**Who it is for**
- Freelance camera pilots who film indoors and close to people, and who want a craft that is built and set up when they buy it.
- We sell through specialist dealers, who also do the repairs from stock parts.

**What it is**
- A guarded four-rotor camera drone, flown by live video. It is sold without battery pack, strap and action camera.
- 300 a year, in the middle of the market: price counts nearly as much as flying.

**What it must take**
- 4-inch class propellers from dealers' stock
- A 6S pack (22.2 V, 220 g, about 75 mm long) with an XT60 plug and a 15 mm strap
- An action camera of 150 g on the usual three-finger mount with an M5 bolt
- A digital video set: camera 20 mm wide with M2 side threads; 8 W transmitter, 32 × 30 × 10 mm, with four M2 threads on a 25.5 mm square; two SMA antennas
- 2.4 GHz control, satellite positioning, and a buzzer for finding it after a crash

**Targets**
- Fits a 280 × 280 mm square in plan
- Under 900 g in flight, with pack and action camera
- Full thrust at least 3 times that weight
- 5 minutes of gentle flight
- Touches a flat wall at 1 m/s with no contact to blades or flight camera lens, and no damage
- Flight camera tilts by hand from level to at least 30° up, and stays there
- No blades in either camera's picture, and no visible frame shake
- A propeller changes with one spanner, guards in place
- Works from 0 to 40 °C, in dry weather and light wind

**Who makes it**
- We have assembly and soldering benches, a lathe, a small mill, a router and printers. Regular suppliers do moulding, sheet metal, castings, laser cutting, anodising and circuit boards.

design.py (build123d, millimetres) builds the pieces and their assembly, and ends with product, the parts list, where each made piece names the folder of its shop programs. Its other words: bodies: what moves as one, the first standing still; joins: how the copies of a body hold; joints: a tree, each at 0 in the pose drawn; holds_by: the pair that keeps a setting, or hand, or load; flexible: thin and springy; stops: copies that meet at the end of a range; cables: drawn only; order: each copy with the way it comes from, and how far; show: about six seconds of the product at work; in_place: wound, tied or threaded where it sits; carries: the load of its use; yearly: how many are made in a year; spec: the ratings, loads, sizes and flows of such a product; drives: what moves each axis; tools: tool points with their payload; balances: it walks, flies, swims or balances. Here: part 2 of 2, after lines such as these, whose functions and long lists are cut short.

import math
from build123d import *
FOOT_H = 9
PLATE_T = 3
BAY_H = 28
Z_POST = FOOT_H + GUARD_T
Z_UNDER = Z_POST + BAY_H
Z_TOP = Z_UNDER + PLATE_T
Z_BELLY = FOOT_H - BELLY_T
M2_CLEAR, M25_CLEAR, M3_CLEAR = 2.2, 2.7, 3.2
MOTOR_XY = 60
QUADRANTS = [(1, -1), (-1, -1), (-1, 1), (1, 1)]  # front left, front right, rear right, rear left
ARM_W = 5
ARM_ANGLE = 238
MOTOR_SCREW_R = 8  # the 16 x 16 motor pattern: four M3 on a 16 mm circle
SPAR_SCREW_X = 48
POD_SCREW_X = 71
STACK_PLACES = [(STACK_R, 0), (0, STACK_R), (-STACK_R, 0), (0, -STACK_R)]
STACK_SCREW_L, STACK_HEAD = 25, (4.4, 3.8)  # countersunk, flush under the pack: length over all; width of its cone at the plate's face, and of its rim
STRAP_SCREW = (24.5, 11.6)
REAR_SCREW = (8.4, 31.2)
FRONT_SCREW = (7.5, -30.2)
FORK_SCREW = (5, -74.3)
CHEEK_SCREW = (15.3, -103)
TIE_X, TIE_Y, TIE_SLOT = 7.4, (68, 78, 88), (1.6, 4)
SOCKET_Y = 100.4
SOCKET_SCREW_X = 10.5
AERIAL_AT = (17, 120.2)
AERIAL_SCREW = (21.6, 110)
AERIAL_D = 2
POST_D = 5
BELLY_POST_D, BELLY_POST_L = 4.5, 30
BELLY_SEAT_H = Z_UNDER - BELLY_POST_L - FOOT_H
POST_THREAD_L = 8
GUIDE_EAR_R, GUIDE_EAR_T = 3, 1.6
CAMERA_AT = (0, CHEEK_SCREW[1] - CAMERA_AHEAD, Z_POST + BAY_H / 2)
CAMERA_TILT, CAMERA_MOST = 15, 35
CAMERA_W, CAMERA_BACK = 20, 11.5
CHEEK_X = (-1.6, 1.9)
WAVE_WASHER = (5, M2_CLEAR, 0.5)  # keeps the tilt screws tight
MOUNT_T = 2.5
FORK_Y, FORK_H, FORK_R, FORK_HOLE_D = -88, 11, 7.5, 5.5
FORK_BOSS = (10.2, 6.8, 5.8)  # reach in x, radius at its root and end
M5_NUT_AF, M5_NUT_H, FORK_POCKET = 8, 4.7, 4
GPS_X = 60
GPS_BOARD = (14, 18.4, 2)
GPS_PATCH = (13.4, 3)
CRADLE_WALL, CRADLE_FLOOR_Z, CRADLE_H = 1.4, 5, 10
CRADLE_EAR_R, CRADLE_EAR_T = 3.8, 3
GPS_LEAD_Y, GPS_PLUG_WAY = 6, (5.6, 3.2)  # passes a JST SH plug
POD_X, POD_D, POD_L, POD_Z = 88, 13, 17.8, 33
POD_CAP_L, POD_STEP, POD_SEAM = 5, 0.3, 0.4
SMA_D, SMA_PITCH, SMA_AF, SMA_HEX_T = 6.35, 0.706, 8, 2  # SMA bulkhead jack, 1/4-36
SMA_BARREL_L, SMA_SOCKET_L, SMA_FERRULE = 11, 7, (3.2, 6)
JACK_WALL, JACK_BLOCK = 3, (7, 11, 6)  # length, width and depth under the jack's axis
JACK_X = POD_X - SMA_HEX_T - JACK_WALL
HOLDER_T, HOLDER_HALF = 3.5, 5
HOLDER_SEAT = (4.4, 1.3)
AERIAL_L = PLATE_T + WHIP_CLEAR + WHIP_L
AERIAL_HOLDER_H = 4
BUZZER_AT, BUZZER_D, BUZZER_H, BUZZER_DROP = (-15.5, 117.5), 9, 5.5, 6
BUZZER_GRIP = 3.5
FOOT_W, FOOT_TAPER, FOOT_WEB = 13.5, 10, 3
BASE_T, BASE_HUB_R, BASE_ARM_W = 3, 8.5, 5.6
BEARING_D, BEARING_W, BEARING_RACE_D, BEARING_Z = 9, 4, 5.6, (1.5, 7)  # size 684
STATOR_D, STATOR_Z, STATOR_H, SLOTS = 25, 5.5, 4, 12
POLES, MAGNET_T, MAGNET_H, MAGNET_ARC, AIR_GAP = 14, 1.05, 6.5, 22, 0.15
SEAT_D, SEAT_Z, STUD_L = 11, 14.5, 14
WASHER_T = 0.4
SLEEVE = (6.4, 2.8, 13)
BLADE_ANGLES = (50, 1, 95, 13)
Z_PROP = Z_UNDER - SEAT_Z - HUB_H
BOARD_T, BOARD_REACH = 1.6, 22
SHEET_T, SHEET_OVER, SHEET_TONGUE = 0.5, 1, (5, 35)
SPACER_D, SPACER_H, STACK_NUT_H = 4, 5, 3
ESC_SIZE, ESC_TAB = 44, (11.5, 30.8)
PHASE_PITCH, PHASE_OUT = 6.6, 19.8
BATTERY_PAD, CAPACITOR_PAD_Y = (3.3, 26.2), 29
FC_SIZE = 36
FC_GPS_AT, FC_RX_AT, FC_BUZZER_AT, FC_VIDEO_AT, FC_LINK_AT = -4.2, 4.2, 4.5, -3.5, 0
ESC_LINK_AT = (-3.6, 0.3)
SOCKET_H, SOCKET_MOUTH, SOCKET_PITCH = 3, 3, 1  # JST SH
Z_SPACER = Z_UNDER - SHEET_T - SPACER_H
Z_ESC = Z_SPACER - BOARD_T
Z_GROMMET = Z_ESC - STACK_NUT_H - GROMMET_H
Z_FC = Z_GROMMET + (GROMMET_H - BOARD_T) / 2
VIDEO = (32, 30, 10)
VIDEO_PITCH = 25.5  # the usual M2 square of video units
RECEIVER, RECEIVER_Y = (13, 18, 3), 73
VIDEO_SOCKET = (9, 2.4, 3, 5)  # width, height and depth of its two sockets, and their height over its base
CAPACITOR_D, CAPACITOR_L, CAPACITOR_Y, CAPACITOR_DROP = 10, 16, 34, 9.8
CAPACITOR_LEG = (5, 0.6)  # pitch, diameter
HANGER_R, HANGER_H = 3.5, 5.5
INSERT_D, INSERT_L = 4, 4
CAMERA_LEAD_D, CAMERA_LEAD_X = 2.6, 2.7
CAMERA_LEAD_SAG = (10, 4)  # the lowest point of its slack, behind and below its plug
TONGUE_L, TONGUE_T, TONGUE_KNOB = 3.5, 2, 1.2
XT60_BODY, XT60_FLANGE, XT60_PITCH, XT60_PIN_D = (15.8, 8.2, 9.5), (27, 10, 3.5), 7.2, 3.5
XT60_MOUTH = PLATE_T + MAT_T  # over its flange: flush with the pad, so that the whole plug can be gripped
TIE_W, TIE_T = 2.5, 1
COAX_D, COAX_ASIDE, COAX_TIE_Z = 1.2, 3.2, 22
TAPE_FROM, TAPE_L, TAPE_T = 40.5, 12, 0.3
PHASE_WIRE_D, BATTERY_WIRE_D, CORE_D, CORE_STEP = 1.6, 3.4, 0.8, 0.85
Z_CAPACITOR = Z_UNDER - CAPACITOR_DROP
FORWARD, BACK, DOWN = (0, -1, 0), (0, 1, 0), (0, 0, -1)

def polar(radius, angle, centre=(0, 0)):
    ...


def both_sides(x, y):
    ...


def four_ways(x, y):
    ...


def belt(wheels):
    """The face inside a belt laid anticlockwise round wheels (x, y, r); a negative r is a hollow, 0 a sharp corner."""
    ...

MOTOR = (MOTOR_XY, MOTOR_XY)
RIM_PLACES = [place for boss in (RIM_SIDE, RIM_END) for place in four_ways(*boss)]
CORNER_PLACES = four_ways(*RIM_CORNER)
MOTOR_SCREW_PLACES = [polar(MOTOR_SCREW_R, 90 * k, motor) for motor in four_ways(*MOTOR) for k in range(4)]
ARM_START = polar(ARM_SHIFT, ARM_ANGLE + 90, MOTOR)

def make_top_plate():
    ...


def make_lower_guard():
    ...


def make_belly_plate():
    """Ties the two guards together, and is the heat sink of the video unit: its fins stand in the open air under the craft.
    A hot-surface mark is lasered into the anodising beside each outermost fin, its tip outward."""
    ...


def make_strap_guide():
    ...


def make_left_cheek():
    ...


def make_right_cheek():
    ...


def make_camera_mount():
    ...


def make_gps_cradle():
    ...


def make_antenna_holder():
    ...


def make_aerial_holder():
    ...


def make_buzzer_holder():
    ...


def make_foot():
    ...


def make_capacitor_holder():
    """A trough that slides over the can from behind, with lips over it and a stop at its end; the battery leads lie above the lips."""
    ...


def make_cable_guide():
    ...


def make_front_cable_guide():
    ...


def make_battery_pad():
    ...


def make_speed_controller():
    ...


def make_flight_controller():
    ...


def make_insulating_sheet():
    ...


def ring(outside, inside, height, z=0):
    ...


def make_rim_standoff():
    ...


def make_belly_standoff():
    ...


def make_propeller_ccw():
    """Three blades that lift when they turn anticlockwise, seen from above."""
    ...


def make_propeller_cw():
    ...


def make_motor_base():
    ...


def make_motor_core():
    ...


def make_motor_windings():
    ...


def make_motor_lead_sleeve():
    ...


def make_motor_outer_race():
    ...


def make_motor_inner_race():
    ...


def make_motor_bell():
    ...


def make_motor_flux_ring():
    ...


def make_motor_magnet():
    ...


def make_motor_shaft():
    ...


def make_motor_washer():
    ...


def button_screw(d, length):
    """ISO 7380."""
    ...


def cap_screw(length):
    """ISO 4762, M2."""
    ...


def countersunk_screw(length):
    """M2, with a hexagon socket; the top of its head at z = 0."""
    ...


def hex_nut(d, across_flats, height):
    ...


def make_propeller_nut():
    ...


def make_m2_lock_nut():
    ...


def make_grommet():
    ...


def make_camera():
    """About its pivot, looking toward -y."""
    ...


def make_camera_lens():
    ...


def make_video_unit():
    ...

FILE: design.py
def make_video_antenna():
    """Along x, from the root of its pod."""
    r = POD_D / 2
    with BuildPart() as antenna:
        with BuildSketch() as half:
            Polygon((SMA_SOCKET_L, 0), (POD_L, 0), (POD_L, r - POD_STEP), (POD_CAP_L, r - POD_STEP), (POD_CAP_L, r), (1.2, r), (0, r - 1.2), (0, SMA_D / 2),
                    (SMA_SOCKET_L, SMA_D / 2), align=None)
            with Locations((POD_CAP_L, r - POD_STEP)):
                Rectangle(POD_SEAM, 2 * POD_SEAM, align=(Align.MIN, Align.CENTER), mode=Mode.SUBTRACT)  # seam between cap and radome
            fillet(half.vertices().group_by(Axis.X)[-1].sort_by(Axis.Y)[-1], 2)
        revolve(axis=Axis.X)
    return antenna.part


def make_antenna_jack():
    """Along z, from the face of its flange."""
    with BuildPart() as jack:
        with BuildSketch():
            RegularPolygon(SMA_AF / 2, 6, major_radius=False)
        extrude(amount=-SMA_HEX_T)
        Cylinder(SMA_D / 2, SMA_BARREL_L, align=(Align.CENTER, Align.CENTER, Align.MIN))
        chamfer(jack.edges().sort_by(Axis.Z)[-1], 0.4)
        Cylinder(SMA_FERRULE[0] / 2, SMA_HEX_T + SMA_FERRULE[1], align=(Align.CENTER, Align.CENTER, Align.MAX))
    return jack.part


def make_aerial():
    with BuildPart() as aerial:
        Cylinder(AERIAL_D / 2, AERIAL_L, align=(Align.CENTER, Align.CENTER, Align.MIN))
        Cylinder(AERIAL_D / 2 + 0.5, 0.8, align=(Align.CENTER, Align.CENTER, Align.MAX))  # collar under the plate
        fillet(aerial.edges().sort_by(Axis.Z)[-1], 0.8)
    return aerial.part


def make_gps_board():
    with BuildPart() as module:
        Box(*GPS_BOARD, align=(Align.CENTER, Align.CENTER, Align.MIN))
    return module.part


def make_gps_patch():
    side, height = GPS_PATCH
    with BuildPart() as patch:
        with BuildSketch():
            RectangleRounded(side, side, 1)
        extrude(amount=height - 0.1)
        Box(side - 2.6, side - 2.6, height, align=(Align.CENTER, Align.CENTER, Align.MIN))
        with Locations((0, 1, height)):
            Cone(1.2, 0.6, 0.4, align=(Align.CENTER, Align.CENTER, Align.MIN))  # feed pin
    return patch.part


def make_receiver():
    with BuildPart() as receiver:
        Box(*RECEIVER, align=(Align.CENTER, Align.CENTER, Align.MAX))
        fillet(receiver.edges().filter_by(Axis.Y), 0.6)
    return receiver.part


def make_buzzer():
    with BuildPart() as buzzer:
        Cylinder(BUZZER_D / 2, BUZZER_H, align=(Align.CENTER, Align.CENTER, Align.MAX))
        chamfer(buzzer.edges().sort_by(Axis.Z)[0], 0.4)
        with Locations((-Plane.XY).offset(BUZZER_H)):
            Hole(1, 1)
    return buzzer.part


def make_capacitor():
    """Along y, from its bung; the legs are cut short and bent up to their pads under the speed controller's tab."""
    pitch, leg_d = CAPACITOR_LEG
    pad, edge = ((pitch / 2, y - CAPACITOR_Y, Z_ESC - leg_d / 2 - Z_CAPACITOR) for y in (CAPACITOR_PAD_Y - 1, ESC_TAB[1] - 0.5))
    with BuildPart() as can:
        with BuildLine() as leg:
            Spline((pitch / 2, 0, 0), edge, tangents=(FORWARD, FORWARD))
            Line(edge, pad)
        with BuildSketch(Plane((pitch / 2, 0, 0), z_dir=FORWARD)):
            Circle(leg_d / 2)
        sweep(path=leg.line)
        mirror(about=Plane.YZ)
        with BuildSketch(Plane.XZ):
            Circle(CAPACITOR_D / 2)
        extrude(amount=-CAPACITOR_L)
        fillet(can.edges().filter_by(GeomType.CIRCLE).group_by(SortBy.RADIUS)[-1], 0.6)
    return can.part


def make_socket():
    """XT60 panel plug, the face of its flange at z = 0."""
    length, width, depth = XT60_BODY
    with BuildPart() as socket:
        with BuildSketch():
            RectangleRounded(*XT60_FLANGE[:2], 3)
        extrude(amount=-XT60_FLANGE[2])
        with BuildSketch(Plane.XY.offset(XT60_MOUTH)):
            RectangleRounded(length, width, 1)
        extrude(amount=-depth)
        with BuildSketch(Plane.XY.offset(XT60_MOUTH)) as mouth:
            Rectangle(length - 2, width - 2)
            chamfer(mouth.vertices().group_by(Axis.X)[-1], 2)  # the key of the minus side
        extrude(amount=2 - depth, mode=Mode.SUBTRACT)
        with Locations(both_sides(XT60_PITCH / 2, 0)):
            Hole(XT60_PIN_D / 2)
        with Locations(both_sides(SOCKET_SCREW_X, 0)):
            Hole(2 / 2)
    return socket.part


def make_socket_pin():
    with BuildPart() as pin:
        with BuildSketch(Plane.XY.offset(XT60_MOUTH - 0.5)):
            Circle(XT60_PIN_D / 2)
        extrude(amount=-XT60_BODY[2] - 3)
        fillet(pin.edges().sort_by(Axis.Z)[-1], 0.6)
        with Locations((0, 0, XT60_MOUTH)):
            Hole(0.7, 5)
    return pin.part


def make_lead_tape():
    """Round an arm and the three leads under it; x along the arm, z = 0 at the plate's underside."""
    height = PLATE_T + PHASE_WIRE_D + 0.2
    with BuildPart() as tape:
        with BuildSketch(Plane.YZ):
            with Locations((0, PLATE_T - height / 2)):
                RectangleRounded(ARM_W + 2 * TAPE_T, height + 2 * TAPE_T, TAPE_T)
                Rectangle(ARM_W, height, mode=Mode.SUBTRACT)
        extrude(amount=TAPE_L)
    return tape.part


def make_cable_tie():
    """Through two slots, round the receiver and the battery leads; z = 0 at the plate's underside."""
    width, height = 2 * TIE_X - TIE_SLOT[0] + 0.4, PLATE_T + RECEIVER[2] + BATTERY_WIRE_D + 0.4
    with BuildPart() as tie:
        with BuildSketch(Plane.XZ):
            with Locations((0, PLATE_T - height / 2)):
                RectangleRounded(width + 2 * TIE_T, height + 2 * TIE_T, TIE_T + 0.2)
                RectangleRounded(width, height, 0.2, mode=Mode.SUBTRACT)
        extrude(amount=TIE_W / 2, both=True)
        with Locations((3.5, 0, PLATE_T - height)):
            Box(4.5, 4.5, 3.5, align=(Align.CENTER, Align.CENTER, Align.MAX))  # head
    return tie.part


def make_coax_tie():
    """Round a standoff and the coax that runs up along it."""
    loop = lambda more: belt([(0, 0, POST_D / 2 + more), (-COAX_ASIDE, 0, COAX_D / 2 + 0.1 + more)])
    with BuildPart() as tie:
        extrude(loop(TIE_T), TIE_W / 2, both=True)
        with Locations((POST_D / 2 + 2, 0)):
            Box(3.5, 4.5, 4.5)
        extrude(loop(0), TIE_W, both=True, mode=Mode.SUBTRACT)
    return tie.part


def make_camera_tie():
    """Round a guide's tongue and the camera's lead under it; z = 0 between the two."""
    half, r = CAMERA_LEAD_D / 2, 0.02
    loop = lambda more: belt([(0, -half, half + more), (half - r, TONGUE_T - r, r + more), (r - half, TONGUE_T - r, r + more)])
    with BuildPart() as tie:
        with BuildSketch(Plane.XZ):
            add(loop(TIE_T))
            add(loop(0), mode=Mode.SUBTRACT)
        extrude(amount=TIE_W / 2, both=True)
        with Locations((-half - TIE_T / 2, 0, -half - 0.5)):
            Box(3.5, 4.5, 3.5, align=(Align.MAX, Align.CENTER, Align.CENTER))
            with Locations((-TIE_T, 0)):
                Box(1.5, TIE_W, 3.5, align=(Align.MAX, Align.CENTER, Align.CENTER), mode=Mode.SUBTRACT)  # the slot of its head
    return tie.part


def up(place, z, turn=0):
    return Location((*place, z), (0, 0, turn))


def down(place, z, turn=0):
    return up(place, z, turn) * Location((0, 0, 0), (180, 0, 0))


def heading(start, end):
    return math.degrees(math.atan2(end[1] - start[1], end[0] - start[0]))


MOTOR_PLACES = four_ways(*MOTOR)
STATORS = [down(place, Z_UNDER, heading(place, (0, 0))) for place in MOTOR_PLACES]
ROTORS = [down(place, Z_UNDER, angle) for place, angle in zip(MOTOR_PLACES, BLADE_ANGLES)]
SPAR_PLACES = both_sides(SPAR_SCREW_X, 0)
STRAP_PLACES = four_ways(*STRAP_SCREW)
HANGER_PLACES = both_sides(*REAR_SCREW) + both_sides(*FRONT_SCREW)
AERIAL_PLACES = list(zip(both_sides(*AERIAL_SCREW), both_sides(*AERIAL_AT)))
TAPE_ENDS = list(zip(*(four_ways(*polar(TAPE_FROM + run, ARM_ANGLE, ARM_START)) for run in (0, TAPE_L))))
JACKS = [Location((side * JACK_X, 0, POD_Z), (0, 90 * side, 0)) for side in (1, -1)]
CAMERA = Location(CAMERA_AT, (-CAMERA_TILT, 0, 0))
CAMERA_SEATS = [Location((side * (CHEEK_SCREW[0] + CHEEK_X[1]), *CAMERA_AT[1:]), (0, 90 * side, 0)) for side in (1, -1)]
Z_BUZZER_NUT = Z_UNDER - BUZZER_DROP - BUZZER_GRIP
CAMERA_TIE_Y = (FRONT_SCREW[1] - HANGER_R - TONGUE_L / 2, FORK_SCREW[1] + HANGER_R + TONGUE_L / 2)

if __name__ == "__main__":
    guard, rim_post, belly_post, strap_guide, foot = make_lower_guard(), make_rim_standoff(), make_belly_standoff(), make_strap_guide(), make_foot()
    antenna_holder, aerial_holder, ccw, cw = make_antenna_holder(), make_aerial_holder(), make_propeller_ccw(), make_propeller_cw()
    base, core, windings, sleeve = make_motor_base(), make_motor_core(), make_motor_windings(), make_motor_lead_sleeve()
    bell, flux_ring, magnet, shaft, washer = make_motor_bell(), make_motor_flux_ring(), make_motor_magnet(), make_motor_shaft(), make_motor_washer()
    outer_race, inner_race, shaft_screw, prop_nut = make_motor_outer_race(), make_motor_inner_race(), button_screw(2, 4), make_propeller_nut()
    m3x6, m3x8, m3x10, m3x12, m25x8 = (button_screw(*size) for size in ((3, 6), (3, 8), (3, 10), (3, 12), (2.5, 8)))
    m2x6, m2x8, m2x10, m2x20 = (cap_screw(length) for length in (6, 8, 10, 20))
    stack_screw = countersunk_screw(STACK_SCREW_L)
    spacer, stack_nut, camera_tie = ring(SPACER_D, M2_CLEAR, SPACER_H), hex_nut(2, 4, STACK_NUT_H), make_camera_tie()
    lock_nut, insert, grommet = make_m2_lock_nut(), ring(INSERT_D, 3, INSERT_L, -INSERT_L), make_grommet()
    wave_washer, jack, jack_nut, coax_tie = ring(*WAVE_WASHER), make_antenna_jack(), hex_nut(SMA_D, SMA_AF, SMA_HEX_T), make_coax_tie()
    antenna, aerial, socket_pin, tape, tie = make_video_antenna(), make_aerial(), make_socket_pin(), make_lead_tape(), make_cable_tie()
    assembly = Compound(children=[
        Location((0, 0, Z_UNDER)) * make_top_plate(),  # Top plate-1
        Location((0, 0, FOOT_H)) * guard,  # Lower guard-1
        Location((0, 0, Z_POST), (0, 180, 0)) * guard,  # Lower guard-2
        Location((0, 0, Z_BELLY)) * make_belly_plate(),  # Belly plate-1
        Location((0, 0, Z_TOP)) * make_battery_pad(),  # Battery pad-1
        *[up(p, Z_POST) * rim_post for p in RIM_PLACES + CORNER_PLACES + SPAR_PLACES],  # Rim standoff
        *[up(p, FOOT_H + BELLY_SEAT_H) * belly_post for p in STRAP_PLACES],  # Belly standoff
        *[up((side * STRAP_SCREW[0], 0), Z_TOP, 90 - 90 * side) * strap_guide for side in (1, -1)],  # Strap guide
        up(CHEEK_SCREW, CAMERA_AT[2]) * make_left_cheek(),  # Left cheek-1
        up(both_sides(*CHEEK_SCREW)[1], CAMERA_AT[2]) * make_right_cheek(),  # Right cheek-1
        Location((0, 0, Z_TOP)) * make_camera_mount(),  # Camera mount-1
        Location((GPS_X, 0, Z_TOP)) * make_gps_cradle(),  # GPS cradle-1
        *[up((0, 0), Z_TOP, turn) * antenna_holder for turn in (0, 180)],  # Antenna holder
        *[up(screw, Z_TOP, heading(screw, tube)) * aerial_holder for screw, tube in AERIAL_PLACES],  # Aerial holder
        up(AERIAL_PLACES[1][0], Z_UNDER) * make_buzzer_holder(),  # Buzzer holder-1
        up((0, REAR_SCREW[1]), Z_UNDER) * make_capacitor_holder(),  # Capacitor holder-1
        up((0, FRONT_SCREW[1]), Z_UNDER) * make_cable_guide(),  # Cable guide-1
        up((0, FORK_SCREW[1]), Z_UNDER) * make_front_cable_guide(),  # Front cable guide-1
        *[up(p, FOOT_H, heading((0, 0), p)) * foot for p in CORNER_PLACES],  # Foot
        *[up(MOTOR_PLACES[k], Z_PROP, BLADE_ANGLES[k]) * ccw for k in (0, 2)],  # Propeller CCW
        *[up(MOTOR_PLACES[k], Z_PROP, BLADE_ANGLES[k]) * cw for k in (1, 3)],  # Propeller CW
        Location((0, 0, Z_UNDER - SHEET_T)) * make_insulating_sheet(),  # Insulating sheet-1
        up((0, 0), Z_ESC, 45) * make_speed_controller(),  # Speed controller-1
        up((0, 0), Z_FC, 45) * make_flight_controller(),  # Flight controller-1
        *[at * base for at in STATORS],  # Motor base
        *[at * core for at in STATORS],  # Motor core
        *[at * windings for at in STATORS],  # Motor windings
        *[at * sleeve for at in STATORS],  # Motor lead sleeve
        *[at * Location((0, 0, z)) * outer_race for at in STATORS for z in BEARING_Z],  # Motor outer race
        *[at * Location((0, 0, z)) * inner_race for at in ROTORS for z in BEARING_Z],  # Motor inner race
        *[at * bell for at in ROTORS],  # Motor bell
        *[at * flux_ring for at in ROTORS],  # Motor flux ring
        *[at * up((0, 0), 0, 360 * k / POLES) * magnet for at in ROTORS for k in range(POLES)],  # Motor magnet
        *[at * shaft for at in ROTORS],  # Motor shaft
        *[at * washer for at in ROTORS],  # Motor washer
        *[at * down((0, 0), BEARING_Z[0] - WASHER_T) * shaft_screw for at in ROTORS],  # Motor shaft screw
        *[down(p, Z_PROP) * prop_nut for p in MOTOR_PLACES],  # Propeller nut
        CAMERA * make_camera(),  # Camera-1
        CAMERA * make_camera_lens(),  # Camera lens-1
        Location((0, 0, FOOT_H)) * make_video_unit(),  # Video unit-1
        *[up((side * POD_X, 0), POD_Z, 90 - 90 * side) * antenna for side in (1, -1)],  # Video antenna
        *[at * jack for at in JACKS],  # Antenna jack
        *[at * Location((0, 0, JACK_WALL)) * jack_nut for at in JACKS],  # Jack nut
        *[up(p, Z_UNDER) * aerial for p in both_sides(*AERIAL_AT)],  # Aerial
        Location((GPS_X, 0, Z_TOP + CRADLE_FLOOR_Z)) * make_gps_board(),  # GPS board-1
        Location((GPS_X, 0, Z_TOP + CRADLE_FLOOR_Z + GPS_BOARD[2])) * make_gps_patch(),  # GPS patch-1
        Location((0, RECEIVER_Y, Z_UNDER)) * make_receiver(),  # Receiver-1
        up(BUZZER_AT, Z_UNDER - BUZZER_DROP) * make_buzzer(),  # Buzzer-1
        Location((0, CAPACITOR_Y, Z_CAPACITOR)) * make_capacitor(),  # Capacitor-1
        Location((0, SOCKET_Y, Z_UNDER)) * make_socket(),  # Battery socket-1
        *[up(p, Z_UNDER) * socket_pin for p in both_sides(XT60_PITCH / 2, SOCKET_Y)],  # Socket pin
        *[up(start, Z_UNDER, heading(start, end)) * tape for start, end in TAPE_ENDS],  # Lead tape
        *[up((0, y), Z_UNDER) * tie for y in TIE_Y[:2]],  # Cable tie
        *[up(p, COAX_TIE_Z, heading((0, 0), p)) * coax_tie for p in SPAR_PLACES],  # Coax tie
        *[up((CAMERA_LEAD_X, y), Z_UNDER - HANGER_H) * camera_tie for y in CAMERA_TIE_Y],  # Camera tie
        *[up(p, Z_SPACER) * spacer for p in STACK_PLACES],  # Spacer
        *[up(p, Z_GROMMET) * grommet for p in STACK_PLACES],  # Grommet
        *[up(p, Z_UNDER) * insert for p in HANGER_PLACES + both_sides(*FORK_SCREW)],  # Insert
        *[up(p, Z_TOP) * m3x6 for p in MOTOR_SCREW_PLACES],  # Motor screw
        *[up(p, Z_TOP) * m3x8 for p in RIM_PLACES + CORNER_PLACES + SPAR_PLACES[1:] + both_sides(*FRONT_SCREW)],  # Frame screw
        *[down(p, FOOT_H) * m3x8 for p in RIM_PLACES + both_sides(*CHEEK_SCREW)],  # Frame screw
        *[up(p, Z_TOP) * m3x6 for p in both_sides(*REAR_SCREW)],  # Short frame screw
        up(SPAR_PLACES[0], Z_TOP + CRADLE_EAR_T) * m3x10,  # Long frame screw-1
        *[up(p, Z_TOP + MOUNT_T) * m3x10 for p in both_sides(*CHEEK_SCREW)],  # Long frame screw
        *[down(p, Z_BELLY) * m3x10 for p in SPAR_PLACES],  # Long frame screw
        *[up(p, Z_TOP + MOUNT_T) * m3x10 for p in both_sides(*FORK_SCREW)],  # Long frame screw
        *[down(p, FOOT_H - FOOT_WEB) * m3x12 for p in CORNER_PLACES],  # Foot screw
        *[up(p, Z_TOP + GUIDE_EAR_T) * m25x8 for p in STRAP_PLACES],  # Belly screw
        *[down(p, Z_BELLY) * m25x8 for p in STRAP_PLACES],  # Belly screw
        *[up(p, Z_TOP) * stack_screw for p in STACK_PLACES],  # Stack screw
        *[up(p, Z_TOP) * m2x6 for p in both_sides(SOCKET_SCREW_X, SOCKET_Y)],  # Unit screw
        *[down(p, Z_BELLY) * m2x6 for p in four_ways(VIDEO_PITCH / 2, VIDEO_PITCH / 2)],  # Unit screw
        *[up(p, Z_TOP + HOLDER_T - HOLDER_SEAT[1]) * m2x8 for p in both_sides(POD_SCREW_X, 0)],  # Antenna screw
        up(AERIAL_PLACES[0][0], Z_TOP + AERIAL_HOLDER_H) * m2x10,  # Holder screw-1
        *[at * wave_washer for at in CAMERA_SEATS],  # Wave washer
        *[at * Location((0, 0, WAVE_WASHER[2])) * m2x10 for at in CAMERA_SEATS],  # Camera screw
        up(AERIAL_PLACES[1][0], Z_TOP + AERIAL_HOLDER_H) * m2x20,  # Buzzer screw-1
        Location((FORK_POCKET - FORK_BOSS[0], FORK_Y, Z_TOP + FORK_H), (0, -90, 0)) * up((0, 0), 0, 30) * hex_nut(5, M5_NUT_AF, M5_NUT_H),  # Fork nut-1
        *[down(p, Z_ESC) * stack_nut for p in STACK_PLACES],  # Stack nut
        *[down(p, Z_GROMMET) * lock_nut for p in STACK_PLACES],  # Lock nut
        *[down(p, Z_UNDER) * lock_nut for p in [*both_sides(POD_SCREW_X, 0), AERIAL_PLACES[0][0]]],  # Lock nut
        down(AERIAL_PLACES[1][0], Z_BUZZER_NUT) * lock_nut,  # Lock nut-8
    ])


def names(piece, *numbers):
    return [f"{piece}-{n}" for n in numbers]


def first(piece, count):
    return names(piece, *range(1, count + 1))


def thread(male, d, start, end):
    return {"male": male, "d": d, "pitch": {2: 0.4, 2.5: 0.45, 3: 0.5, 5: 0.8, SMA_D: SMA_PITCH}[d], "from": list(start), "to": list(end)}


def tapped_ends(d, low, high):
    return [thread(False, d, (0, 0, low), (0, 0, low + POST_THREAD_L)), thread(False, d, (0, 0, high), (0, 0, high - POST_THREAD_L))]


INSULATION = {"black": "#1d1f26", "red": "#d8262c", "brown": "#8a6238", "yellow": "#e3df4a", "green": "#4fae5a", "white": "#e8e8ea", "grey": "#8d9098"}


def cable(d, colour, *stations):
    """A station is a point and a direction, on the frame unless it names a body first."""
    return {"d": d, "finish": f"{INSULATION[colour]} plastic", "through": [[s[0] if len(s) == 3 else "frame", list(s[-2]), list(s[-1])] for s in stations]}


def harness(colours, *stations):
    """Thin cores side by side. A station is a point, a direction and the step from one core to the next."""
    lanes = [k - (len(colours) - 1) / 2 for k in range(len(colours))]
    return [cable(CORE_D, colour, *((tuple(Vector(at) + lane * Vector(step)), way) for at, way, step in stations)) for lane, colour in zip(lanes, colours)]


def on_board(u, v, z):
    """A place of a board in the craft's frame."""
    return (u - v) / math.sqrt(2), (u + v) / math.sqrt(2), z


Z_UNDER_RECEIVER = Z_UNDER - RECEIVER[2] - BATTERY_WIRE_D / 2 - 0.2
Z_ON_ESC = Z_ESC + BOARD_T + BATTERY_WIRE_D / 2
Z_PLUG = Z_FC - SOCKET_H / 2


def phase_lead(sx, sy, lane):
    """From the motor, along its arm, down round the standoff and under the board to its pad; lane is -1, 0 or 1."""
    step, z_arm, z_pad = PHASE_WIRE_D + 0.05, Z_UNDER - PHASE_WIRE_D / 2 - 0.1, Z_ESC - PHASE_WIRE_D / 2
    turn_r, centre = 7.7, (STRAP_SCREW[0] + 1.6, STRAP_SCREW[1] + 2.4)
    line = [(polar(BASE_HUB_R + 2.5, 225, MOTOR), Z_UNDER - BASE_T / 2, 225, 0), (polar(BASE_HUB_R + 1.5 + SLEEVE[2], 225, MOTOR), Z_UNDER - BASE_T / 2, 225, 0),
            ((41, 36.5), Z_UNDER - BASE_T / 2, 275, 0), ((42.5, 29.5), z_arm, 275, 0),
            *((polar(TAPE_FROM + run, ARM_ANGLE, ARM_START), z_arm, ARM_ANGLE, 0) for run in (-0.5, TAPE_L)),
            (polar(turn_r, 287, centre), z_arm - 4.8, 197, -0.5)]
    if lane < 1:  # on outside the pads that it passes
        line.append((polar(turn_r, 203, centre), z_pad - 0.4, 113, 0.1))
    stations = [((*polar(lane * step, way + 90, at), z), (*polar(1, way), slope)) for at, z, way, slope in line]
    out, inward = (0.7, 0.4) if lane < 1 else (-0.5, -0.2)
    stations.append((on_board(PHASE_OUT + out, (lane < 1) - lane * PHASE_PITCH, z_pad), on_board(-inward, 1, 0.1)))
    return cable(PHASE_WIRE_D, "black", *(((sx * p[0], sy * p[1], p[2]), (sx * w[0], sy * w[1], w[2])) for p, w in stations))


def battery_lead(side, colour):
    """Its bare end lies along its pad on top of the speed controller's tab."""
    x = side * BATTERY_PAD[0]
    return cable(BATTERY_WIRE_D, colour, ((side * XT60_PITCH / 2, SOCKET_Y - XT60_PIN_D / 2, Z_UNDER + XT60_MOUTH - XT60_BODY[2] - 2), FORWARD),
                 ((x, TIE_Y[1] + 3, Z_UNDER_RECEIVER), FORWARD), ((x, RECEIVER_Y - RECEIVER[1] / 2, Z_UNDER_RECEIVER), FORWARD),
                 ((x, CAPACITOR_Y + CAPACITOR_L, Z_ON_ESC), FORWARD), ((x, BATTERY_PAD[1] - 2, Z_ON_ESC), FORWARD))


def link_leads():
    """From the socket under one board, beneath the motor leads and round the edge of the other."""
    upper = Z_FC + BOARD_T + 2
    edge, turn_r, step = -FC_SIZE / 2, (upper - Z_PLUG) / 2, on_board(0, SOCKET_PITCH, 0)
    return harness(("red", "black", "white", "white", "white", "white", "yellow", "black"),
                   (on_board(ESC_LINK_AT[0] - SOCKET_MOUTH, ESC_LINK_AT[1], Z_ESC - SOCKET_H / 2), (-1, -1, 0), step), (on_board(edge - 1, FC_LINK_AT, upper), (-1, -1, 0), step),
                   (on_board(edge - 1 - turn_r, FC_LINK_AT, upper - turn_r), DOWN, step), *((on_board(u, FC_LINK_AT, Z_PLUG), (1, 1, 0), step) for u in (edge - 1, edge + 0.3)))


def gps_leads():
    z, upright = Z_TOP + CRADLE_FLOOR_Z + 1, (0, 0, CORE_STEP)
    return harness(("yellow", "green", "black", "red"),
                   *(((x, GPS_LEAD_Y, z), (-1, 0, 0), (0, CORE_STEP, 0)) for x in (GPS_X - GPS_BOARD[0] / 2, GPS_X - 9)),
                   *(((45.6, 6.9, level), DOWN, (CORE_STEP, -0.25, 0)) for level in (Z_TOP + 1, Z_UNDER - 1)),
                   ((37, 3.5, Z_FC + 3), (-1, -0.15, -0.6), (0.4, 0.7, -0.4)), (on_board(FC_SIZE / 2 + 3.6, FC_GPS_AT - 6, Z_PLUG), on_board(0, 1, 0), (0.2, 0.2, -CORE_STEP)),
                   (on_board(FC_SIZE / 2 - 0.3, FC_GPS_AT, Z_PLUG), (-1, -1, 0), on_board(0, SOCKET_PITCH, 0)))


def past_capacitor(x):
    """Stations of two cores, one over the other: between the battery leads, and down between the can and the tab."""
    y, z, turn_r, upright = (ESC_TAB[1] + CAPACITOR_Y) / 2, Z_ON_ESC + 0.4, 3.2, (0, 0, CORE_STEP)
    return [((x, CAPACITOR_Y + CAPACITOR_L, z), FORWARD, upright), ((x, y + turn_r, z), FORWARD, upright), ((x, y, z - turn_r), DOWN, (0, -CORE_STEP, 0))]


def receiver_leads(colours, pair):
    """One of its two pairs of cores: 0 is 5 V and a signal, on pins 1 and 3; 1 is ground and a signal, on pins 2 and 4."""
    x, pin = pair * CORE_STEP, FC_RX_AT + (0.5 - pair) * SOCKET_PITCH
    return harness(colours, ((2 * x, RECEIVER_Y - RECEIVER[1] / 2, Z_UNDER - 1.5), FORWARD, (0, 0, CORE_STEP)), *past_capacitor(x),
                   ((4 + x, 27 + x, Z_FC + 2), (1, -0.5, -0.5), (0, 0, CORE_STEP)),
                   (on_board(FC_SIZE / 2 + 4 + x, pin + 4, Z_PLUG + 0.3), on_board(-0.2, -1, 0), (0, 0, CORE_STEP)),
                   (on_board(FC_SIZE / 2 - 0.3, pin, Z_PLUG), (-1, -1, 0), on_board(0, -2 * SOCKET_PITCH, 0)))


def buzzer_leads():
    upright = (0, 0, CORE_STEP)
    return harness(("black", "red"),
                   ((*BUZZER_AT, Z_UNDER - BUZZER_DROP), (0.3, -0.3, 1), (CORE_STEP, CORE_STEP, 0)), ((-13, 111, Z_UNDER - 3.6), FORWARD, (CORE_STEP, 0, 0)),
                   ((-14.4, SOCKET_Y, Z_UNDER - 5), FORWARD, upright), *(((-5.7, y, Z_UNDER_RECEIVER), FORWARD, upright) for y in (TIE_Y[1] + 2, TIE_Y[0] - 1.5)),
                   ((-3.3, 60, Z_UNDER_RECEIVER - 3), (0.6, -1, 0), upright), ((-CORE_STEP, 55, Z_UNDER_RECEIVER - 1), (0, -1, 0.8), upright), *past_capacitor(-CORE_STEP),
                   ((-4.8, 27.8, Z_FC + 2), (-1, -0.5, -0.5), upright), (on_board(FC_BUZZER_AT + 4, FC_SIZE / 2 + 4, Z_PLUG + 0.3), on_board(-1, -0.2, 0), upright),
                   (on_board(FC_BUZZER_AT, FC_SIZE / 2 - 0.3, Z_PLUG), (1, -1, 0), on_board(SOCKET_PITCH, 0, 0)))


def video_leads():
    """On the first four pins of a six-pin plug."""
    z = FOOT_H + VIDEO_SOCKET[3]
    return harness(("red", "black", "white", "grey"),
                   (on_board(FC_VIDEO_AT - SOCKET_PITCH, FC_SIZE / 2 - 0.3, Z_PLUG), (-1, 1, 0), on_board(SOCKET_PITCH, 0, 0)),
                   ((-17.5, 17, Z_PLUG - 4), (0.4, 1, -1), (CORE_STEP, 0, 0.3)), ((-7, 22.5, z + 0.5), (1, 0, -0.2), (0, -CORE_STEP, 0)),
                   *(((0, y, z), FORWARD, (-CORE_STEP, 0, 0)) for y in (VIDEO[1] / 2 + 1, VIDEO[1] / 2 - VIDEO_SOCKET[2])))


def antenna_lead(side):
    """Low over the belly plate, up the inner side of the standoff, round it and out to the jack."""
    beside, level = SPAR_SCREW_X - COAX_ASIDE, FOOT_H + 5
    stations = [((VIDEO[0] / 2, 0, level), (1, 0, 0)), ((beside - 5, 0, level), (1, 0, 0)), ((beside, 0, COAX_TIE_Z - 2.5), (0, 0, 1)),
                ((beside, 0, COAX_TIE_Z + 2), (0, 0, 1)), ((SPAR_SCREW_X, -COAX_ASIDE - 0.3, POD_Z - 2), (1, -0.1, 0.6)), ((MOTOR_XY, -1, POD_Z), (1, 0.2, 0)),
                ((JACK_X - SMA_HEX_T - SMA_FERRULE[1], 0, POD_Z), (1, 0, 0))]
    return cable(COAX_D, "black", *(((side * at[0], *at[1:]), (side * way[0], *way[1:])) for at, way in stations))


def aerial_lead(side):
    x, y = AERIAL_AT
    return cable(1.1, "grey", ((side * 5.3, RECEIVER_Y + RECEIVER[1] / 2, Z_UNDER - 1.5), BACK), ((side * 15.5, SOCKET_Y - 3, Z_UNDER - 2.5), BACK),
                 ((side * 16, y - 6, Z_UNDER - 4), (side * 0.2, 1, 0)), ((side * x, y, Z_UNDER - 0.8), (0, 0.3, 1)))


def camera_lead():
    """Slack behind the camera for its tilt, straight between the two ties, then down ahead of the boards."""
    x, upper, lower = CAMERA_LEAD_X, Z_UNDER - HANGER_H - CAMERA_LEAD_D / 2, FOOT_H + VIDEO_SOCKET[3]
    turn_r, last_y = (upper - lower) / 2, CAMERA_TIE_Y[0] + TIE_W / 2
    plug = (CAMERA * Location((x, CAMERA_BACK, 4))).position
    sag = (x, plug.Y + CAMERA_LEAD_SAG[0], plug.Z - CAMERA_LEAD_SAG[1])
    return cable(CAMERA_LEAD_D, "black", ("camera", tuple(plug), (0, *polar(1, -CAMERA_TILT))), (sag, BACK),
                 *(((x, y, upper), BACK) for y in (CAMERA_TIE_Y[1] - TIE_W / 2, last_y)),
                 ((x / 2, last_y + turn_r - 1, upper - turn_r), DOWN), ((0, -VIDEO[1] / 2, lower), BACK))


# Rails and what they feed
# VBAT  6S pack at the XT60 socket, 22.2 V (25.2 full), 40 A steady, 60 A at most: two 14 AWG leads to the speed controller
#       across it there: the capacitor on short legs, a 26 V suppressor and sixteen 10 uF ceramics; in its return two shunts of 0.5 milliohm side by side, each read at its own pads
#       four bridges of six 40 V MOSFETs of 1.8 milliohm behind 15 ohm gate resistors, 19.5 A peak each: three 20 AWG leads to each motor
#       no brakes or encoders: back-EMF gives the rotor's angle, and a channel that loses it (a jammed propeller) switches off
# 10 V  step-down converter on the speed controller, 0.1 A: its four gate drivers, and through 3.3 V their four processors and the shunts' amplifier
# link  eight cores between the boards: VBAT, two grounds, the four throttle signals and the pack's current at 25 mV an ampere
# 9 V   step-down converter on the flight controller, 1 A: the video unit (four cores), which feeds the camera (coaxial bundle) and both video antennas (coax)
#       its processor keeps this converter off while the motors are stopped, except for 60 s at a time on the pilot's switch
# 5 V   step-down converter on the flight controller, 0.4 A: GPS (four leads), receiver (four cores; two coax to its aerials), buzzer (two cores, switched)
# 3.3 V regulator on the flight controller, 0.1 A: processor, gyro, barometer and log memory
# Plugs every lead of the flight controller ends in a JST SH plug at its lower face; the motor leads are soldered to the open face of the speed controller
#       link 8 pins, video 6, buzzer 2; GPS and receiver have 4 with one pin-out (5 V, ground, RX, TX), so a swap does no harm
# USB   the flight controller's USB-C socket, for setting up: a TVS array at the socket guards both data lines and its 5 V
# Stop  there is no button: the transmitter's arming switch, or loss of its signal, cuts all four bridges; the socket isolates
# Fuse  none, as on all such craft, since a blown one would drop it: the flight controller eases the throttles at 60 A, and sounds the buzzer on a low pack
CABLES = [
    battery_lead(-1, "red"), battery_lead(1, "black"),
    *(phase_lead(sx, sy, lane) for sx, sy in QUADRANTS for lane in (-1, 0, 1)),
    *link_leads(), *gps_leads(), *receiver_leads(("red", "brown"), 0), *receiver_leads(("black", "brown"), 1), *buzzer_leads(), *video_leads(),
    camera_lead(), antenna_lead(1), antenna_lead(-1), aerial_lead(1), aerial_lead(-1)]

MOTOR_NAME = "brushless outrunner motor 2504, 1850 KV, 25.2 V, 22 A, shaft M5, mount 16 x 16 M3"
ROTOR_NAMES = ["front left rotor", "front right rotor", "rear right rotor", "rear left rotor"]
ROTOR_SENSE = (1, -1, 1, -1)
PROPELLERS = ["Propeller CCW-1", "Propeller CW-1", "Propeller CCW-2", "Propeller CW-2"]
CARBON = {"material": "phenolic laminate", "finish": "#434955 plastic"}
PRINTED = {"material": "PA12", "finish": "black plastic"}
GREY_ALLOY = {"material": "aluminium 6061-T6", "finish": "grey anodised"}
DARK_ALLOY = {"material": "aluminium 6061-T6", "finish": "dark grey anodised"}
PURPLE_ALLOY = {"material": "aluminium 6061-T6", "finish": "purple anodised"}
SMOKE = {"material": "PC", "finish": "#aab2be plastic"}
BRIGHT, DARK = {"finish": "stainless steel"}, {"finish": "blackened steel"}


def motor_part(material, finish, grams, *threads):
    return {"bought": MOTOR_NAME, "material": material, "finish": finish, "grams": grams, **({"threads": list(threads)} if threads else {})}


def stator_copies(n):
    return [f"Motor {part}-{n}" for part in ("base", "core", "windings", "lead sleeve")] + names("Motor outer race", 2 * n - 1, 2 * n)


def rotor_copies(n):
    return ([f"Motor {part}-{n}" for part in ("bell", "flux ring", "shaft", "washer", "shaft screw")] + names("Motor inner race", 2 * n - 1, 2 * n)
            + names("Motor magnet", *range(POLES * (n - 1) + 1, POLES * n + 1)))


def from_above(*copies, travel=30):
    return {"put": list(copies), "from": [0, 0, 1], "travel": travel}


def from_below(*copies, travel=45):
    return {"put": list(copies), "from": [0, 0, -1], "travel": travel}

def from_side(side, *copies, travel=30):
    return {"put": list(copies), "from": [side, 0, 0], "travel": travel}


product = {
    "name": "4-inch pusher cinewhoop quadcopter",
    "yearly": 300,
    "pieces": {
        "Top plate": {"folder": "top_plate", **CARBON},
        "Lower guard": {"folder": "lower_guard", **CARBON},
        "Belly plate": {"folder": "belly_plate", "material": "aluminium 6061-T6", "finish": "black anodised"},
        "Battery pad": {"folder": "battery_pad", "material": "rubber", "finish": "#3d424c rubber"},
        "Insulating sheet": {"folder": "insulating_sheet", "material": "PET", "finish": "black plastic"},
        "Strap guide": {"folder": "strap_guide", **GREY_ALLOY},
        "Left cheek": {"folder": "left_cheek", **DARK_ALLOY, "threads": tapped_ends(3, -BAY_H / 2, BAY_H / 2)},
        "Right cheek": {"folder": "right_cheek", **DARK_ALLOY, "threads": tapped_ends(3, -BAY_H / 2, BAY_H / 2)},
        "Camera mount": {"folder": "camera_mount", **PRINTED},
        "GPS cradle": {"folder": "gps_cradle", **PRINTED},
        "Antenna holder": {"folder": "antenna_holder", **PRINTED},
        "Aerial holder": {"folder": "aerial_holder", **PRINTED},
        "Buzzer holder": {"folder": "buzzer_holder", **PRINTED},
        "Capacitor holder": {"folder": "capacitor_holder", **PRINTED},
        "Cable guide": {"folder": "cable_guide", **PRINTED},
        "Front cable guide": {"folder": "front_cable_guide", **PRINTED},
        "Foot": {"folder": "foot", "material": "TPU", "finish": "black rubber"},
        "Speed controller": {"folder": "speed_controller", "material": "FR4", "finish": "black plastic"},
        "Flight controller": {"folder": "flight_controller", "material": "FR4", "finish": "black plastic"},
        "Rim standoff": {"bought": "knurled round standoff M3 x 28, outside 5", **PURPLE_ALLOY, "grams": 1, "threads": tapped_ends(3, 0, BAY_H)},
        "Belly standoff": {"bought": "knurled round standoff M2.5 x 30, outside 4.5", **PURPLE_ALLOY, "grams": 0.9, "threads": tapped_ends(2.5, 0, BELLY_POST_L)},
        "Propeller CCW": {"bought": "three-blade propeller 4.1 x 2.5 inch, anticlockwise, bore 5", **SMOKE, "grams": 3.1},
        "Propeller CW": {"bought": "three-blade propeller 4.1 x 2.5 inch, clockwise, bore 5", **SMOKE, "grams": 3.1},
        "Motor base": motor_part("aluminium 7075", "black anodised", 2.5, *(thread(False, 3, (*p, 0), (*p, BASE_T)) for p in (polar(MOTOR_SCREW_R, 45 + 90 * k) for k in range(4)))),
        "Motor core": motor_part("silicon steel", "#3f7a4a paint", 5.6),
        "Motor windings": motor_part("copper", "copper", 3.6),
        "Motor lead sleeve": motor_part("polyolefin", "black rubber", 0.1),
        "Motor outer race": motor_part("bearing steel", "steel", 0.6),
        "Motor inner race": motor_part("bearing steel", "steel", 0.3),
        "Motor bell": motor_part("aluminium 7075", "red anodised", 3.5, thread(True, 5, (0, 0, SEAT_Z), (0, 0, SEAT_Z + STUD_L))),
        "Motor flux ring": motor_part("steel", "chrome", 3.8),
        "Motor magnet": motor_part("neodymium N52", "chrome", 0.25),
        "Motor shaft": motor_part("hardened steel", "steel", 0.9, thread(False, 2, (0, 0, BEARING_Z[0]), (0, 0, BEARING_Z[0] + 5))),
        "Motor washer": motor_part("brass", "brass", 0.07),
        "Motor shaft screw": motor_part("steel", "blackened steel", 0.1, thread(True, 2, (0, 0, 0), (0, 0, -4))),
        "Propeller nut": {"bought": "ISO7040 M5", **DARK},
        "Camera": {"bought": "digital FPV camera, 20 mm, 5 V 1 W", "material": "magnesium and plastic", "finish": "black plastic", "grams": 8,
                   "threads": [thread(False, 2, (x, 0, 0), (0.6 * x, 0, 0)) for x, _ in both_sides(CAMERA_W / 2, 0)]},
        "Camera lens": {"bought": "digital FPV camera, 20 mm, 5 V 1 W", "material": "glass", "finish": "#20283a plastic", "grams": 0.3},
        "Video unit": {"bought": "digital video transmitter 5.8 GHz, 7.4 to 26.4 V 8 W", "material": "aluminium", "finish": "grey anodised", "grams": 19,
                       "threads": [thread(False, 2, (*p, 0), (*p, 5)) for p in four_ways(VIDEO_PITCH / 2, VIDEO_PITCH / 2)]},
        "Video antenna": {"bought": "stubby antenna 5.8 GHz, circular, SMA plug", "material": "PC", "finish": "black plastic", "grams": 2.2,
                          "threads": [thread(False, SMA_D, (0, 0, 0), (SMA_SOCKET_L, 0, 0))]},
        "Antenna jack": {"bought": "SMA bulkhead jack on a coax tail", "material": "brass", "finish": "gold", "grams": 2,
                         "threads": [thread(True, SMA_D, (0, 0, 0), (0, 0, SMA_BARREL_L))]},
        "Jack nut": {"bought": "SMA nut 1/4-36, with thread lock", "material": "steel", **DARK, "grams": 0.4, "threads": [thread(False, SMA_D, (0, 0, 0), (0, 0, SMA_HEX_T))]},
        "Aerial": {"bought": "quarter-wave whip aerial 2.4 GHz in a guard tube, with coax", "material": "PA6", "finish": "#d8dadf plastic", "grams": 0.5},
        "GPS board": {"bought": "GPS module with patch antenna, 5 V 0.2 W", "material": "FR4", "finish": "grey plastic", "grams": 1.3},
        "GPS patch": {"bought": "GPS module with patch antenna, 5 V 0.2 W", "material": "ceramic", "finish": "#efe6e2 plastic", "grams": 2.7},
        "Receiver": {"bought": "radio control receiver 2.4 GHz, two aerials, 5 V 0.5 W", "material": "FR4", "finish": "black plastic", "grams": 1.2},
        "Buzzer": {"bought": "active buzzer 9 x 5.5, 5 V 0.15 W", "material": "PBT", "finish": "black plastic", "grams": 0.7},
        "Capacitor": {"bought": "electrolytic capacitor 470 uF 35 V, low ESR, 10 x 16", "material": "aluminium", "finish": "black plastic", "grams": 2},
        "Battery socket": {"bought": "XT60 panel connector, 60 A, brass M2 nuts in its ears", "material": "PA6", "finish": "black plastic", "grams": 1.5,
                           "threads": [thread(False, 2, (*p, 0), (*p, -XT60_FLANGE[2])) for p in both_sides(SOCKET_SCREW_X, 0)]},
        "Socket pin": {"bought": "XT60 panel connector, 60 A, brass M2 nuts in its ears", "material": "brass", "finish": "gold", "grams": 0.9},
        "Lead tape": {"bought": "cloth harness tape, 12 wide", "material": "fabric", "finish": "#2c2f38 rubber", "grams": 0.1},
        "Cable tie": {"bought": "cable tie 2.5 x 100, nylon, 80 N", "material": "PA6", "finish": "#34373d plastic", "grams": 0.2, "flexible": True},
        "Coax tie": {"bought": "cable tie 2.5 x 100, nylon, 80 N", "material": "PA6", "finish": "#34373d plastic", "grams": 0.1, "flexible": True},
        "Camera tie": {"bought": "cable tie 2.5 x 100, nylon, 80 N", "material": "PA6", "finish": "#34373d plastic", "grams": 0.1, "flexible": True},
        "Spacer": {"bought": "round spacer M2 x 5, bore 2.2, outside 4, nylon", "material": "PA6", "finish": "black plastic", "grams": 0.05},
        "Grommet": {"bought": "soft-mount grommet M2 for 1.6 boards", "material": "silicone", "finish": "blue rubber", "grams": 0.1},
        "Insert": {"bought": "INSERT M3x4"},
        "Motor screw": {"bought": "ISO7380 M3x6 with thread lock", **DARK},
        "Frame screw": {"bought": "ISO7380 M3x8 with thread lock", **BRIGHT},
        "Short frame screw": {"bought": "ISO7380 M3x6 with thread lock", **BRIGHT},
        "Long frame screw": {"bought": "ISO7380 M3x10 with thread lock", **BRIGHT},
        "Foot screw": {"bought": "ISO7380 M3x12 with thread lock", **BRIGHT},
        "Belly screw": {"bought": "ISO7380 M2.5x8 with thread lock", **BRIGHT},
        "Stack screw": {"bought": "countersunk socket screw M2 x 25", "material": "steel", **DARK, "grams": 0.6,
                        "threads": [thread(True, 2, (0, 0, -2), (0, 0, -STACK_SCREW_L))]},
        "Unit screw": {"bought": "ISO4762 M2x6 with thread lock", **DARK},
        "Antenna screw": {"bought": "ISO4762 M2x8", **BRIGHT},
        "Holder screw": {"bought": "ISO4762 M2x10", **BRIGHT},
        "Camera screw": {"bought": "ISO4762 M2x10", **BRIGHT},
        "Buzzer screw": {"bought": "ISO4762 M2x20", **BRIGHT},
        "Wave washer": {"bought": "DIN137 M2", **DARK},
        "Fork nut": {"bought": "ISO4032 M5", **DARK},
        "Stack nut": {"bought": "hexagon spacer M2 x 3, tapped through, with thread lock", "material": "brass", "finish": "brass", "grams": 0.25,
                      "threads": [thread(False, 2, (0, 0, 0), (0, 0, STACK_NUT_H))]},
        "Lock nut": {"bought": "ISO10511 M2"}},
    "bodies": {
        "frame": ["Top plate-1"],
        **{name: [*rotor_copies(n), PROPELLERS[n - 1], f"Propeller nut-{n}"] for n, name in enumerate(ROTOR_NAMES, 1)},
        "camera": ["Camera-1", "Camera lens-1", *first("Camera screw", 2)]},
    "joins": [
        # Pad, sheet and tape are self-adhesive; the receiver's foam tape, the thermal paste under the video unit and the top plate's "Hot underneath" label aren't drawn
        ["Battery pad-1", "Top plate-1", "glue"], ["Insulating sheet-1", "Top plate-1", "glue"], ["Receiver-1", "Top plate-1", "glue"],
        *([copy, "Top plate-1", "glue"] for copy in first("Lead tape", 4)),
        *([copy, "Top plate-1", "tie"] for copy in first("Cable tie", 2)),
        ["Coax tie-1", "Rim standoff-13", "tie"], ["Coax tie-2", "Rim standoff-14", "tie"],
        ["Camera tie-1", "Cable guide-1", "tie"], ["Camera tie-2", "Front cable guide-1", "tie"],
        # The inserts are knurled, and are melted in with a hot iron
        *([f"Insert-{2 * k + n}", holder, "press"] for k, holder in enumerate(("Capacitor holder-1", "Cable guide-1", "Front cable guide-1")) for n in (1, 2)),
        ["Fork nut-1", "Camera mount-1", "glue"], ["GPS board-1", "GPS cradle-1", "snap"], ["Capacitor-1", "Speed controller-1", "solder"],
        # Each of these has a seat, in which a dab of silicone keeps it from rattling
        *([f"Aerial-{n}", f"Aerial holder-{n}", "glue"] for n in (1, 2)),
        ["Buzzer-1", "Buzzer holder-1", "glue"], ["Capacitor-1", "Capacitor holder-1", "glue"]],
    "joints": [
        *({"name": name, "type": "hinge", "on": "frame", "moves": name, "at": [*place, Z_UNDER - STATOR_Z], "axis": [0, 0, 1]} for name, place in zip(ROTOR_NAMES, MOTOR_PLACES)),
        {"name": "camera tilt", "type": "hinge", "on": "frame", "moves": "camera", "at": list(CAMERA_AT), "axis": [-1, 0, 0],
         "range": [-CAMERA_TILT, CAMERA_MOST - CAMERA_TILT], "holds_by": ["Camera-1", "Left cheek-1"]}],
    "stops": [{"joint": "camera tilt", "at": at, "between": ["Camera-1", "Left cheek-1"]} for at in (-CAMERA_TILT, CAMERA_MOST - CAMERA_TILT)],
    # 1850 KV gives 0.0052 N m an ampere: 10 A rated, 19.5 A peak. Hover takes 0.02 N m; 32,000 rpm takes 0.1 at most, and lifts about 8 N a rotor
    "drives": [{"joint": name, "by": [f"Motor core-{n}", f"Motor bell-{n}"], "rated": 0.05, "peak": 0.1, "speed": 32000 * 6} for n, name in enumerate(ROTOR_NAMES, 1)],
    "tools": [{"on": "Camera mount-1", "at": [0, FORK_Y, Z_TOP + FORK_H], "payload_kg": 0.15}],
    "balances": True,
    # The action camera (150 g) and the pack (220 g), at the 4.5 g of a full-throttle climb
    "carries": [{"on": ["Camera mount-1"], "newtons": 7}, {"on": ["Top plate-1"], "newtons": 10}],
    "cables": CABLES,
    "order": [
        from_above("Top plate-1"),
        from_above("Battery pad-1"),
        *(from_below(*stator_copies(n), *rotor_copies(n)) for n in (1, 2, 3, 4)),
        from_above(*first("Motor screw", 16)),
        from_below("Receiver-1"),
        from_below("Insulating sheet-1"),
        from_above(*first("Stack screw", 4)),
        from_below(*first("Spacer", 4)),
        # The capacitor and the socket's two leads are soldered to the speed controller on the bench
        {"group": "speed controller", "steps": [from_above("Speed controller-1"), from_below("Capacitor-1")]},
        from_below("@speed controller"),
        from_below(*first("Stack nut", 4)),
        from_below("Battery socket-1", *first("Socket pin", 2)),
        from_above(*names("Unit screw", 1, 2)),
        {"group": "capacitor holder", "steps": [from_above("Capacitor holder-1"), from_above(*names("Insert", 1, 2))]},
        {"put": ["@capacitor holder"], "path": [[0, CAPACITOR_L + HANGER_R + 3, 0], [0, 0, -40]]},
        from_above(*first("Short frame screw", 2)),
        # The motor leads are taped to their arms and soldered to the pads, which stay in reach beside the flight controller
        {"put": first("Lead tape", 4), "in_place": "wound"},
        {"group": "flight controller", "steps": [from_above("Flight controller-1"), from_above(*first("Grommet", 4))]},
        from_below("@flight controller"),
        from_below(*first("Lock nut", 4)),
        {"group": "cable guide", "steps": [from_above("Cable guide-1"), from_above(*names("Insert", 3, 4))]},
        from_below("@cable guide"),
        from_above(*names("Frame screw", 14, 15)),
        {"put": first("Cable tie", 2), "in_place": "tied"},
        *(step for n, side in ((1, 1), (2, -1)) for step in (
            {"group": f"jack {n}", "steps": [from_above(f"Antenna holder-{n}"), from_side(-side, f"Antenna jack-{n}"), from_side(side, f"Jack nut-{n}")]},
            {"put": [f"@jack {n}"], "path": [[side * JACK_BLOCK[0], 0, 0], [0, 0, 30]]},
            from_side(side, f"Video antenna-{n}", travel=40))),
        from_above(*first("Antenna screw", 2)),
        from_below(*names("Lock nut", 5, 6)),
        from_above(*first("Aerial holder", 2)),
        from_below(*first("Aerial", 2)),
        from_above("Holder screw-1", "Buzzer screw-1"),
        {"group": "buzzer", "steps": [from_above("Buzzer holder-1"), from_above("Buzzer-1")]},
        from_below("@buzzer"),
        from_below(*names("Lock nut", 7, 8)),
        from_above("GPS cradle-1"),
        from_above("GPS board-1", "GPS patch-1"),
        from_below(*first("Rim standoff", 14)),
        from_above(*first("Frame screw", 13), "Long frame screw-1"),
        {"put": first("Coax tie", 2), "in_place": "tied"},
        from_above(*first("Strap guide", 2)),
        from_below(*first("Belly standoff", 4)),
        from_above(*names("Belly screw", 1, 2, 3, 4)),
        {"group": "camera mount", "steps": [from_above("Camera mount-1"), from_side(-1, "Fork nut-1")]},
        from_above("@camera mount"),
        {"group": "front guide", "steps": [from_above("Front cable guide-1"), from_above(*names("Insert", 5, 6))]},
        from_below("@front guide"),
        from_above(*names("Long frame screw", 6, 7)),
        {"group": "camera", "steps": [from_above("Camera-1", "Camera lens-1"), from_side(1, "Left cheek-1"), from_side(-1, "Right cheek-1"),
                                      from_side(1, "Wave washer-1"), from_side(-1, "Wave washer-2"), from_side(1, "Camera screw-1"), from_side(-1, "Camera screw-2")]},
        from_below("@camera"),
        from_above(*names("Long frame screw", 2, 3)),
        {"put": first("Camera tie", 2), "in_place": "tied"},
        from_below(*first("Lower guard", 2)),
        from_below(*names("Frame screw", *range(16, 26))),
        {"group": "belly", "steps": [from_above("Belly plate-1"), from_above("Video unit-1"), from_below(*names("Unit screw", 3, 4, 5, 6))]},
        from_below("@belly"),
        from_below(*names("Belly screw", 5, 6, 7, 8), *names("Long frame screw", 4, 5)),
        from_below(*first("Foot", 4)),
        from_below(*first("Foot screw", 4)),
        from_below(*PROPELLERS),
        from_below(*first("Propeller nut", 4))],
    "show": [
        {"move": {"camera tilt": -CAMERA_TILT}, "seconds": 0.6},
        {"move": {"camera tilt": CAMERA_MOST - CAMERA_TILT}, "seconds": 0.9},
        {"move": {name: 360 * sense for name, sense in zip(ROTOR_NAMES, ROTOR_SENSE)}, "seconds": 1.5},
        {"move": {name: 2880 * sense for name, sense in zip(ROTOR_NAMES, ROTOR_SENSE)}, "seconds": 3, "steady": True}],
    "spec": {
        "size": [240, 249, None],
        "grams": 360,
        "volts": 22.2,
        "loads": [{"on": "Motor base-1", "newtons": 9, "way": [0, 0, 1]}]}}  # one rotor's full thrust
